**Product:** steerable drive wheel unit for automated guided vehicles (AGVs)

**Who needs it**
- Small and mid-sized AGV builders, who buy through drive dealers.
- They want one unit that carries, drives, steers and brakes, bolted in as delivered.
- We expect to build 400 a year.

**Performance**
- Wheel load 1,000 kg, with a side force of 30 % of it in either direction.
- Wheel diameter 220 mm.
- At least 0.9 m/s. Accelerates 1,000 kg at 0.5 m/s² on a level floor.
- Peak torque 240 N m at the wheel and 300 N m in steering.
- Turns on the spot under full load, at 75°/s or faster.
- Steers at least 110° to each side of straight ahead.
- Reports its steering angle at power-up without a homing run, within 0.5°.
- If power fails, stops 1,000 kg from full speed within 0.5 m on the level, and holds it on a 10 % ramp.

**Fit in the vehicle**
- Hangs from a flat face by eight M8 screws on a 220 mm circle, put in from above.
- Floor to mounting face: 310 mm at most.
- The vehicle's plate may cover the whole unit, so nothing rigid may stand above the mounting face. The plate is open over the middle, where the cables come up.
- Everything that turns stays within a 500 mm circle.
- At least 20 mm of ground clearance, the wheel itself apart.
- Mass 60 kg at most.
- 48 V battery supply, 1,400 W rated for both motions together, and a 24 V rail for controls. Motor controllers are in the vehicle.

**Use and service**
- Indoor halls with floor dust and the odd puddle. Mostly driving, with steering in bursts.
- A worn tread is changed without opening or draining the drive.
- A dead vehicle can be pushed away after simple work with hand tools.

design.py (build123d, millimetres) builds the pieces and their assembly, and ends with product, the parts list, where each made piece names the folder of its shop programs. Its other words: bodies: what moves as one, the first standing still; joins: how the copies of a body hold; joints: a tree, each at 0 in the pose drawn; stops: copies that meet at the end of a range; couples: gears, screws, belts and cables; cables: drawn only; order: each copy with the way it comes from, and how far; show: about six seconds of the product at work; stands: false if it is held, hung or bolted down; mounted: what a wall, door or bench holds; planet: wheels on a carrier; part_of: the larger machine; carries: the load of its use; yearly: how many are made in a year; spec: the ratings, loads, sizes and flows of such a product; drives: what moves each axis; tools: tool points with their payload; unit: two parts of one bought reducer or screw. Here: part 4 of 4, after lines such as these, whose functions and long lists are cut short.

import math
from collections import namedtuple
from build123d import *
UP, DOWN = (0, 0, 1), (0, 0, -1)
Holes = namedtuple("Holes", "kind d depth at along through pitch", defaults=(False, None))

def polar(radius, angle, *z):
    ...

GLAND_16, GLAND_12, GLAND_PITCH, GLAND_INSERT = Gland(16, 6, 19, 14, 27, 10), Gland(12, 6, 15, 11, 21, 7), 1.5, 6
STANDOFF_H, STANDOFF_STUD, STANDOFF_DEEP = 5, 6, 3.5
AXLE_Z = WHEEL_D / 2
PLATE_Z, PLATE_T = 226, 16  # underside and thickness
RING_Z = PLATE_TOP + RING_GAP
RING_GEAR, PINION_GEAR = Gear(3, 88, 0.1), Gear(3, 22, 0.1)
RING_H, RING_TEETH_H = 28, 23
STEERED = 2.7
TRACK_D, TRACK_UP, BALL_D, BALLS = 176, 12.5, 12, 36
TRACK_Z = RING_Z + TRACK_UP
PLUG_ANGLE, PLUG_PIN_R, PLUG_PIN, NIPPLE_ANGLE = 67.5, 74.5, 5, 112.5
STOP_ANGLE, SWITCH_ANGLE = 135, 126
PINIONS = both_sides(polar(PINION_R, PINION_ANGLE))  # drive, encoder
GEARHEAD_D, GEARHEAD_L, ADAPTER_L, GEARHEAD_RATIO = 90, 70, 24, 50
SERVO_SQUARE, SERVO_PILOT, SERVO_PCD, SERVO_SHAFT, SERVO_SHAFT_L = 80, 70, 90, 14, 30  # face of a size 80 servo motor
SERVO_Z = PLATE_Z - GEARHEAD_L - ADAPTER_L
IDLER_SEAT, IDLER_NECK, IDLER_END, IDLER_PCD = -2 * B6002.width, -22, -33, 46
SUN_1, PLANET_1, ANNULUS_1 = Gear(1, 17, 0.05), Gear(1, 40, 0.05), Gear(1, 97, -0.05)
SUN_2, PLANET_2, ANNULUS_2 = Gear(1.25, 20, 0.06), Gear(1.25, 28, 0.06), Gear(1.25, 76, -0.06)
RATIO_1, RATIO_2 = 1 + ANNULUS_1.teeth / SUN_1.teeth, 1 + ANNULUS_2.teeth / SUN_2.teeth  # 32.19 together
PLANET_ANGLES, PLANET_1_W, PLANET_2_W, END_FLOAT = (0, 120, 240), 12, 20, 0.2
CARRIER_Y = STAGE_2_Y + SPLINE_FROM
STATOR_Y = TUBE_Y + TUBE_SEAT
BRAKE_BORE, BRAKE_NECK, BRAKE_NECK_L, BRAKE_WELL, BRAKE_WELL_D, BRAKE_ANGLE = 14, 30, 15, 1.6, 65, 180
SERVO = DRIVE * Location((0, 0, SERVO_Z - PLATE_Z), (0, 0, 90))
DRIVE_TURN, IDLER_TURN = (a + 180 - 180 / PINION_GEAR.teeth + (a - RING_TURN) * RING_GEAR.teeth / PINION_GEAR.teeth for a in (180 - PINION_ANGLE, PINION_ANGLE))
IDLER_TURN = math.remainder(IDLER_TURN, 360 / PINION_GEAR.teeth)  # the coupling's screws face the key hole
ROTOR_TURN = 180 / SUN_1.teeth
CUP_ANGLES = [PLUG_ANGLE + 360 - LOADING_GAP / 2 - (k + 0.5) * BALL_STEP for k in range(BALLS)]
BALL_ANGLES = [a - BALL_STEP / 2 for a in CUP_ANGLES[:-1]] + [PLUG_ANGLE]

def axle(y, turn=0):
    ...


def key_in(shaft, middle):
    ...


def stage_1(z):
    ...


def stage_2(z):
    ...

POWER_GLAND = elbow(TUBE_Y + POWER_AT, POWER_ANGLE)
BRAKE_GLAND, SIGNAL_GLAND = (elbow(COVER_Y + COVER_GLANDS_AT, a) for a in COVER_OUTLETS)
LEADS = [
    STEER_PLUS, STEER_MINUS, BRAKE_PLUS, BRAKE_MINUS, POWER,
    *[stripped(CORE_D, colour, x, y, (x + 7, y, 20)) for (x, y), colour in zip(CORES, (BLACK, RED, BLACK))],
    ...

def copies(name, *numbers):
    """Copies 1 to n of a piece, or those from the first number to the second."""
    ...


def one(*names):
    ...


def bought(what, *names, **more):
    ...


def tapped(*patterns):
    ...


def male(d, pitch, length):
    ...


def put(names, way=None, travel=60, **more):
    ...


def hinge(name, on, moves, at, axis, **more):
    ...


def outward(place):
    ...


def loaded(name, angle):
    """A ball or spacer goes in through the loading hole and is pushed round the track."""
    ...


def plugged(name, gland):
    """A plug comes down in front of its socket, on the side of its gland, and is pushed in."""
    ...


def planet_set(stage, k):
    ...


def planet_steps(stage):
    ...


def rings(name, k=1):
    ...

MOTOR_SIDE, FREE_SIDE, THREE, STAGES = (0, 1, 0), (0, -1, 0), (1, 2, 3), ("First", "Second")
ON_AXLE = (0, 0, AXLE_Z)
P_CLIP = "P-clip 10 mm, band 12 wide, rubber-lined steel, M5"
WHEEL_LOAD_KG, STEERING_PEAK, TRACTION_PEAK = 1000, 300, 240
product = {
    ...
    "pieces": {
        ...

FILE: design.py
        **bought("MAGNET 6x2.5", "Encoder magnet"),  # magnetised across its diameter
        **bought("keyed plug JST GHR-11V-S, crimped on its cable", "Board plug", material="PBT-GF30", finish="white plastic", grams=0.3),
        **bought("keyed two-way plug, 5 A, crimped on the brake's leads", "Brake plug", material="PBT-GF30", finish="white plastic", grams=0.5),
        **bought("male-female hexagon standoff M3 x 5 + 6, 5.5 across flats, brass", "Standoff", material="brass", finish="brass", grams=1.2,
                 threads=male(3, 0.5, STANDOFF_STUD) + tapped(Holes("tap", 3, STANDOFF_DEEP, [(0, 0, STANDOFF_H)], DOWN))),
        **bought("swivel elbow cable gland M16 x 1.5, cable 6 to 10 mm, IP68", "Power gland", material="brass", finish="nickel", grams=45, threads=male(GLAND_16.thread, GLAND_PITCH, GLAND_16.reach)),
        **bought("swivel elbow cable gland M12 x 1.5, cable 3.5 to 7 mm, IP68", "Signal gland", material="brass", finish="nickel", grams=24, threads=male(GLAND_12.thread, GLAND_PITCH, GLAND_12.reach)),
        **bought("swivel elbow cable gland M12 x 1.5, two-hole insert for leads of 2 to 3.5 mm, IP68", "Brake gland", material="brass", finish="nickel", grams=24,
                 threads=male(GLAND_12.thread, GLAND_PITCH, GLAND_12.reach)),
        # Each bundle is wrapped with loom tape until its clip grips it
        **bought(P_CLIP, "Cable clip", material="zinc steel", finish="zinc steel", grams=5.4),
        **bought(P_CLIP, "Clip liner", material="rubber", finish="black rubber", grams=1.1, flexible=True),
        **bought("cable tie 4.8 x 200, nylon, 220 N", "Cable tie", material="PA6", finish="black plastic", grams=0.9, flexible=True),
        **bought("wire-end ferrule DIN 46228, crimped on its lead", "Ferrule", material="copper", finish="tin", grams=0.3),
    },
    # Balls, spacers and cages run round at about half their bearing's speed and are listed with one of its rings
    # The brake stands released; without current its springs push the plate 0.2 forward, and the disc slides on its hub until it is clamped against the rear shield
    "bodies": {
        "vehicle ring": [*one("Gear ring", "Stop block"), *copies("Ring seal", 2), *copies("Block screw", 2)],
        "steering frame": [
            *one("Inner ring", "Loading plug", "Plug pin", "Grease nipple", "Spacer ring", "Plate", "Gearhead case", "Steering motor case", "Idler housing", "Idler bore circlip",
                 "Encoder plate", "Angle encoder case", "Bracket", "Ring gear housing", "Second ring gear", "Motor flange", "Nose O-ring", "Shaft seal", "Front bearing outer",
                 "Rear bearing outer", "Wave washer", "Motor tube", "Traction stator", "Front windings", "Rear windings", "Rear shield", "Brake body", "Brake plate",
                 "Stator pin", "Encoder board", "Board plug", "Brake plug", "Brake cover", "Cover lid", "Power gland", "Brake gland", "Signal gland", "Cable guard", "Cable tie", "Bore floor"),
            *[c for name, count in {
                "Slewing ball": BALLS, "Ball spacer": BALLS, "Ring screw": 8, "Stop pin": 2, "Limit switch": 2, "Switch nut": 2, "Cable clip": 2, "Clip liner": 2, "Clip screw": 2, "Ferrule": 4,
                "Corner screw": 4, "Gearhead screw": 4, "Steering motor screw": 4, "Idler bearing outer": 2, "Encoder screw": 3, "Encoder plate screw": 4, "Bracket screw": 4, "Bracket dowel": 2,
                "Housing screw": 8, "Housing dowel": 2, "Wheel bearing inner": 2, "Motor screw": 4, "Tie screw": 4, "Brake screw": 3, "Standoff": 3, "Board screw": 3,
                "Board washer": 3, "Case O-ring": 4, "Lid screw": 4, "Guard screw": 2, "Ring gear screw": 6, "Ring gear dowel": 2}.items() for c in copies(name, count)]],
        "drive pinion": one("Drive pinion", "Drive key", "Drive cap", "Drive cap screw", "Gearhead output"),
        "steering rotor": one("Steering motor rotor", "Motor key", "Gearhead input"),
        "encoder pinion": [*one("Pinion", "Pinion key", "Encoder cap", "Encoder cap screw", "Idler shaft", "Idler shaft circlip", "Coupling", "Angle encoder shaft"),
                           *copies("Idler bearing inner", 2), *copies("Coupling screw", 2)],
        "wheel": [*one("Hub", "Wheel rim", "Tread", "Hub seal", "Output carrier", "Carrier O-ring", "Closing plate", "Closing O-ring", "Breather", "Sun bearing outer"),
                  *[c for name, count in {
                      "Wheel bearing outer": 2, "Wheel bearing balls": 2, "Wheel screw": 8, "Carrier screw": 4, "Hub dowel": 2, "Closing screw": 3, "Oil plug": 2, "Sealing ring": 3,
                      "Second planet pin": 3, "Second thrust washer": 6, "Second planet circlip": 3}.items() for c in copies(name, count)]],
        "first carrier": [*one("First carrier", "Second sun", "Sun circlip", "Sun bearing inner", "Pilot bearing outer"), *copies("First planet pin", 3), *copies("First thrust washer", 6),
                          *copies("First planet circlip", 3)],
        "traction rotor": [*one("Rotor shaft", "Traction rotor", "Front bearing inner", "Rear bearing inner", "Pilot bearing inner", "Brake hub", "Brake disc", "Brake circlip", "Magnet holder",
                                "Encoder magnet"), "Motor key-2"],
        **{f"{stage.lower()} planet {k}": planet_set(stage, k) for stage in STAGES for k in THREE},
    },
    "joins": [
        ["Plug pin-1", "Inner ring-1", "press"],
        *[[c, "Plate-1", "press"] for c in copies("Stop pin", 2)], *[[c, "Bracket-1", "press"] for c in copies("Bracket dowel", 2) + copies("Housing dowel", 2)],
        *[[c, "Hub-1", "press"] for c in copies("Hub dowel", 2) + copies("Wheel bearing outer", 2) + ["Hub seal-1"]], ["Tread-1", "Wheel rim-1", "overmould"],
        *[[c, "Ring gear housing-1", "press"] for c in copies("Ring gear dowel", 2)], ["Cable tie-1", "Cable guard-1", "tie"],
        *[[c, "Idler shaft-1", "press"] for c in copies("Idler bearing inner", 2)],
        *[[c, "Output carrier-1", "press"] for c in copies("Second planet pin", 3) + ["Sun bearing outer-1"]], *[[c, "First carrier-1", "press"] for c in copies("First planet pin", 3)],
        *[[f"{stage} needle cup-{k}", f"{stage} planet-{k}", "press"] for stage in STAGES for k in THREE],
        ["Pilot bearing outer-1", "Second sun-1", "press"], ["Front bearing inner-1", "Rotor shaft-1", "press"], ["Rear bearing inner-1", "Rotor shaft-1", "press"],
        ["Shaft seal-1", "Motor flange-1", "press"], ["Traction stator-1", "Motor tube-1", "press"], ["Stator pin-1", "Motor tube-1", "press"], ["Traction rotor-1", "Rotor shaft-1", "glue"],
        ["Magnet holder-1", "Rotor shaft-1", "glue"], ["Encoder magnet-1", "Magnet holder-1", "glue"],
    ],
    "joints": [
        hinge("steering", "vehicle ring", "steering frame", (0, 0, TRACK_Z), UP, range=[-STOP_ANGLE - STEERED, STOP_ANGLE - STEERED]),
        hinge("traction", "steering frame", "wheel", ON_AXLE, MOTOR_SIDE),
        hinge("drive pinion", "steering frame", "drive pinion", (*PINIONS[0], PLATE_Z), UP),
        hinge("steering rotor", "steering frame", "steering rotor", (*PINIONS[0], SERVO_Z), UP),
        hinge("encoder pinion", "steering frame", "encoder pinion", (*PINIONS[1], PLATE_Z + IDLER_SEAT / 2), UP),
        hinge("first carrier", "steering frame", "first carrier", (0, CARRIER_Y, AXLE_Z), MOTOR_SIDE),
        hinge("traction rotor", "steering frame", "traction rotor", (0, STATOR_Y, AXLE_Z), MOTOR_SIDE),
        *[hinge(f"second planet {k}", "wheel", f"second planet {k}", p.position, MOTOR_SIDE) for k, p in zip(THREE, stage_2(PLANET_2_W / 2))],
        *[hinge(f"first planet {k}", "first carrier", f"first planet {k}", p.position, MOTOR_SIDE) for k, p in zip(THREE, stage_1(PLANET_1_W / 2))],
    ],
    "stops": [{"joint": "steering", "at": STOP_ANGLE - STEERED, "between": ["Stop pin-1", "Stop block-1"]},
              {"joint": "steering", "at": -STOP_ANGLE - STEERED, "between": ["Stop pin-2", "Stop block-1"]}],
    "couples": [
        {"follows": "drive pinion", "drive": "steering", "ratio": RING_GEAR.teeth / PINION_GEAR.teeth, "between": ["Drive pinion-1", "Gear ring-1"], "planet": True},
        {"follows": "encoder pinion", "drive": "steering", "ratio": RING_GEAR.teeth / PINION_GEAR.teeth, "between": ["Pinion-1", "Gear ring-1"], "planet": True},
        {"follows": "steering rotor", "drive": "drive pinion", "ratio": GEARHEAD_RATIO, "between": ["Gearhead input-1", "Gearhead output-1"], "unit": True},
        *[{"follows": f"second planet {k}", "drive": "traction", "ratio": -ANNULUS_2.teeth / PLANET_2.teeth, "between": [f"Second planet-{k}", "Second ring gear-1"], "planet": True} for k in THREE],
        {"follows": "first carrier", "drive": "traction", "ratio": RATIO_2, "between": ["Second sun-1", "Second planet-1"], "planet": True},
        *[{"follows": f"first planet {k}", "drive": "first carrier", "ratio": -ANNULUS_1.teeth / PLANET_1.teeth, "between": [f"First planet-{k}", "Ring gear housing-1"], "planet": True} for k in THREE],
        {"follows": "traction rotor", "drive": "first carrier", "ratio": RATIO_1, "between": ["Rotor shaft-1", "First planet-1"], "planet": True},
    ],
    # Steering: 1.27 N m x 200 x 0.9; scrubbing the loaded tread round on the spot takes 160 N m at a floor friction of 0.7 and 220 at 1, and far less on the move.
    # The drive limits it to 300 N m, which is 77 N m at the gearhead and 2400 N on its pinion. A limit switch trips 9 degrees before the pin, and the drive stops within 3.
    # Traction: 3.2 N m x 32.19 x 0.94; the rated load takes 22 N m to roll and 55 N m more to gain 0.5 m/s2. The brake holds 257 N m.
    "drives": [
        {"joint": "steering", "by": ["Steering motor case-1", "Steering motor rotor-1"], "rated": 229, "peak": STEERING_PEAK, "speed": 90, "brake": False},
        {"joint": "traction", "by": ["Traction stator-1", "Traction rotor-1"], "rated": 96, "peak": TRACTION_PEAK, "speed": 559, "brake": True},
    ],
    "tools": [{"on": "Gear ring-1", "at": [0, 0, RING_Z + RING_H], "payload_kg": WHEEL_LOAD_KG}],
    # Supply: the vehicle's 48 V battery feeds two servo drives, which stand in the vehicle with their fuses; its 24 V rail feeds brake and sensors.
    # All of it is extra-low voltage and floats, so the unit has no earth wire.
    #   48 V, 26 A (65 A peak), fuse 40 A: traction drive -> thin-walled cable, 3 x 4 and 2 x 0.25 mm2 -> power gland -> the stator's three phases
    #   the traction drive's thermistor input -> the two thin cores -> the PTC in the windings, which trips the drive
    #   48 V, 11 A (15 A peak), fuse 16 A: steering drive -> red and black 1.5 mm2 leads -> the steering motor's armature
    #   24 V, 1 A for half a second, then 12 V to hold (6 W), fuse 2 A: the traction drive's brake output -> red and black leads -> brake gland -> plug -> brake coil
    #   5 V, 0.1 A each: the drives' encoder inputs -> shielded cables -> encoder board (A, B, Z, U, V, W; its chips are rated to 125 C) and the steering motor's encoder
    #   24 V, 0.1 A: the steering drive's CAN port and limit inputs -> angle encoder and the two limit switches
    #   The vehicle's stop button opens the 48 V contactor and the brake's 24 V, so both motors lose torque and the brake closes.
    # The leads lie coiled on the floor of the bore with open ends, as the unit is sold. They are tied to the guard and turn with the plate, so none of them twists.
    # The vehicle's torsion-rated loom joins them in the bore and takes the steering over 750 of free length, 180 degrees a metre.
    "cables": LEADS,
    "order": [
        {"group": "slewing ring", "steps": [
            put("Gear ring-1"), put("Inner ring-1", UP),
            *[step for k in range(BALLS) for step in (loaded(f"Ball spacer-{k + 1}", CUP_ANGLES[k]), loaded(f"Slewing ball-{k + 1}", BALL_ANGLES[k]))],
            put("Loading plug-1", polar(-1, PLUG_ANGLE, 0), 40), put("Plug pin-1", UP), put("Grease nipple-1", polar(-1, NIPPLE_ANGLE, 0), 20),
            put("Ring seal-1", UP, 20), put("Ring seal-2", DOWN, 20), put("Stop block-1", DOWN, 20), put(copies("Block screw", 2), DOWN, 30)]},
        *[{"group": f"{stage} planet {k}", "steps": [put(planet_set(stage, k)[0]), put(planet_set(stage, k)[1:], MOTOR_SIDE, 30)]} for stage in STAGES for k in THREE],
        {"group": "first stage", "steps": [put("Second sun-1"), put(rings("Pilot"), MOTOR_SIDE, 20), put("First carrier-1", MOTOR_SIDE, 30), put("Sun circlip-1", MOTOR_SIDE, 15), *planet_steps("First")]},
        {"group": "closing plate", "steps": [put("Closing plate-1"), put("Closing O-ring-1", MOTOR_SIDE, 15)]},
        {"group": "second stage", "steps": [
            put("Output carrier-1"), put(rings("Sun"), MOTOR_SIDE, 20), put("Carrier O-ring-1", MOTOR_SIDE, 20), *planet_steps("Second"),
            put("@closing plate", FREE_SIDE, 20), put(copies("Closing screw", 3), FREE_SIDE, 20)]},
        {"group": "hub gear", "steps": [
            put("Hub-1"), put([*rings("Wheel"), "Wheel bearing balls-1"], MOTOR_SIDE), put([*rings("Wheel", 2), "Wheel bearing balls-2"], FREE_SIDE),
            put("Hub seal-1", MOTOR_SIDE, 30), put("Ring gear housing-1", MOTOR_SIDE, 110), put(copies("Ring gear dowel", 2), FREE_SIDE, 30), put("Second ring gear-1", FREE_SIDE, 40),
            put(copies("Ring gear screw", 6), FREE_SIDE, 40), put(copies("Hub dowel", 2), FREE_SIDE, 20), put("@second stage", FREE_SIDE), put(copies("Carrier screw", 4), FREE_SIDE, 30),
            put("@first stage", MOTOR_SIDE, 110)]},
        {"group": "wheel", "steps": [put("Wheel rim-1"), put("Tread-1", in_place="poured")]},
        {"group": "rotor", "steps": [put("Rotor shaft-1"), put("Traction rotor-1", MOTOR_SIDE, 110), put(rings("Front"), FREE_SIDE, 70), put(rings("Rear"), MOTOR_SIDE, 70)]},
        {"group": "stator", "steps": [put("Motor tube-1"), put(one("Traction stator", "Front windings", "Rear windings"), MOTOR_SIDE, 70), put("Stator pin-1", UP, 20),
                                      put("Case O-ring-1", FREE_SIDE, 15)]},
        {"group": "rear shield", "steps": [put("Rear shield-1"), put("Case O-ring-2", FREE_SIDE, 20), put("Case O-ring-3", MOTOR_SIDE, 15)]},
        {"group": "traction motor", "steps": [
            put("Motor flange-1"), put("Shaft seal-1", MOTOR_SIDE), put("Nose O-ring-1", FREE_SIDE, 20), put("@rotor", MOTOR_SIDE, 100), put("@stator", MOTOR_SIDE, 120),
            put("Wave washer-1", MOTOR_SIDE), put("@rear shield", MOTOR_SIDE), put("Motor key-2", outward(axle(0, ROTOR_TURN) * key_in(BRAKE_BORE, 0)), 20),
            put("Brake cover-1", MOTOR_SIDE, 70), put(copies("Tie screw", 4), FREE_SIDE, 125), put(one("Brake body", "Brake plate", "Brake hub", "Brake disc"), MOTOR_SIDE, 70),
            put(copies("Brake screw", 3), MOTOR_SIDE, 70), put("Brake circlip-1", MOTOR_SIDE, 45), put("Magnet holder-1", MOTOR_SIDE, 40), put("Encoder magnet-1", MOTOR_SIDE, 20),
            put(copies("Standoff", 3), MOTOR_SIDE, 20), put("Encoder board-1", MOTOR_SIDE, 20), put(copies("Board washer", 3), MOTOR_SIDE, 20), put(copies("Board screw", 3), MOTOR_SIDE, 20),
            put("Power gland-1", outward(POWER_GLAND), 20), put("Brake gland-1", outward(BRAKE_GLAND), 20), put("Signal gland-1", outward(SIGNAL_GLAND), 20),
            plugged("Board plug-1", SIGNAL_GLAND), plugged("Brake plug-1", BRAKE_GLAND),  # their leads go out through the glands, open end first
            put("Case O-ring-4", MOTOR_SIDE, 15), put("Cover lid-1", MOTOR_SIDE, 20), put(copies("Lid screw", 4), MOTOR_SIDE, 20)]},
        {"group": "steering motor", "steps": [put(one("Steering motor case", "Steering motor rotor")), put("Motor key-1", outward(SERVO * key_in(SERVO_SHAFT, 0)), 50)]},
        {"group": "steering drive", "steps": [
            put(one("Gearhead case", "Gearhead output", "Gearhead input")), put("@steering motor", DOWN), put(copies("Steering motor screw", 4), DOWN, 30),
            put("Drive key-1", polar(1, DRIVE_TURN, 0), 50)]},
        {"group": "idler shaft", "steps": [
            put("Idler shaft-1"), put(rings("Idler"), DOWN), put(rings("Idler", 2), DOWN), put("Idler shaft circlip-1", DOWN, 30), put("Coupling-1", DOWN, 30),
            put("Coupling screw-1", polar(1, IDLER_TURN, 0), 20)]},
        {"group": "angle encoder", "steps": [put(one("Angle encoder case", "Angle encoder shaft")), put("Encoder plate-1", UP, 30), put(copies("Encoder screw", 3), UP, 30)]},
        {"group": "idler", "steps": [
            put("Idler housing-1"), put("@idler shaft", UP), put("Idler bore circlip-1", UP), put("@angle encoder", DOWN, 30), put(copies("Encoder plate screw", 4), DOWN, 60),
            put("Coupling screw-2", polar(1, IDLER_TURN, 0), 40), put("Pinion key-1", polar(1, IDLER_TURN, 0), 40)]},
        {"group": "plate", "steps": [put("Plate-1"), put(copies("Stop pin", 2), UP, 30), put(copies("Limit switch", 2), UP, 50), put(copies("Switch nut", 2), DOWN, 30)]},
        put("Bracket-1"), put(copies("Housing dowel", 2), FREE_SIDE, 30), put(copies("Bracket dowel", 2), UP, 30), put("Cable guard-1", FREE_SIDE, 20), put(copies("Guard screw", 2), FREE_SIDE, 20),
        put("@hub gear", FREE_SIDE, 30), put(copies("Housing screw", 8), MOTOR_SIDE, 40), put("@traction motor", MOTOR_SIDE, 130), put(copies("Motor screw", 4), MOTOR_SIDE, 140),
        put(copies("Sealing ring", 3), FREE_SIDE, 20), put([*copies("Oil plug", 2), "Breather-1"], FREE_SIDE, 20),  # after the oil is in
        put("@wheel", FREE_SIDE, 120), put(copies("Wheel screw", 8), FREE_SIDE, 40),
        put("@plate", UP, 40), put(copies("Bracket screw", 4), UP, 40),
        put("@steering drive", DOWN), put("@idler", DOWN), put(copies("Gearhead screw", 4) + copies("Corner screw", 4), UP, 40),
        put(copies("Cable clip", 2) + copies("Clip liner", 2), MOTOR_SIDE, 40), put(copies("Clip screw", 2), DOWN, 15), put("Cable tie-1", in_place="tied"),
        put("Bore floor-1", UP, 20), put("Spacer ring-1", UP, 20), put("@slewing ring", UP, 40), put(copies("Ring screw", 8), UP, 50),
        put(one("Drive pinion", "Pinion"), UP), put(one("Drive cap", "Encoder cap"), UP, 20), put(one("Drive cap screw", "Encoder cap screw"), UP, 30), put(copies("Ferrule", 4), UP, 40),
    ],

    "show": [
        {"move": {"traction": 360}, "seconds": 1.2, "steady": True}, {"move": {"steering": 90, "traction": 720}, "seconds": 1.4},
        {"move": {"steering": -120, "traction": 1260}, "seconds": 2.4}, {"move": {"steering": 0, "traction": 1620}, "seconds": 1.4},
    ],
    "carries": [{"on": ["Tread-1"], "newtons": WHEEL_LOAD_KG * 9.81, "way": list(UP)}],
    "stands": False,
    "mounted": ["Gear ring-1"],
    "part_of": "automated guided vehicle",
    "spec": {"grams": 48000,
             "volts": 48, "watts": 1400, "mates": [["Gear ring-1", "PCD 220"]],
             "loads": [{"joint": "steering", "newton_metres": STEERING_PEAK}, {"joint": "traction", "newton_metres": TRACTION_PEAK},
                       *[{"on": "Tread-1", "newtons": 0.3 * WHEEL_LOAD_KG * 9.81, "way": list(way), "at": [0, 0, 0]} for way in (MOTOR_SIDE, FREE_SIDE)]]},
}
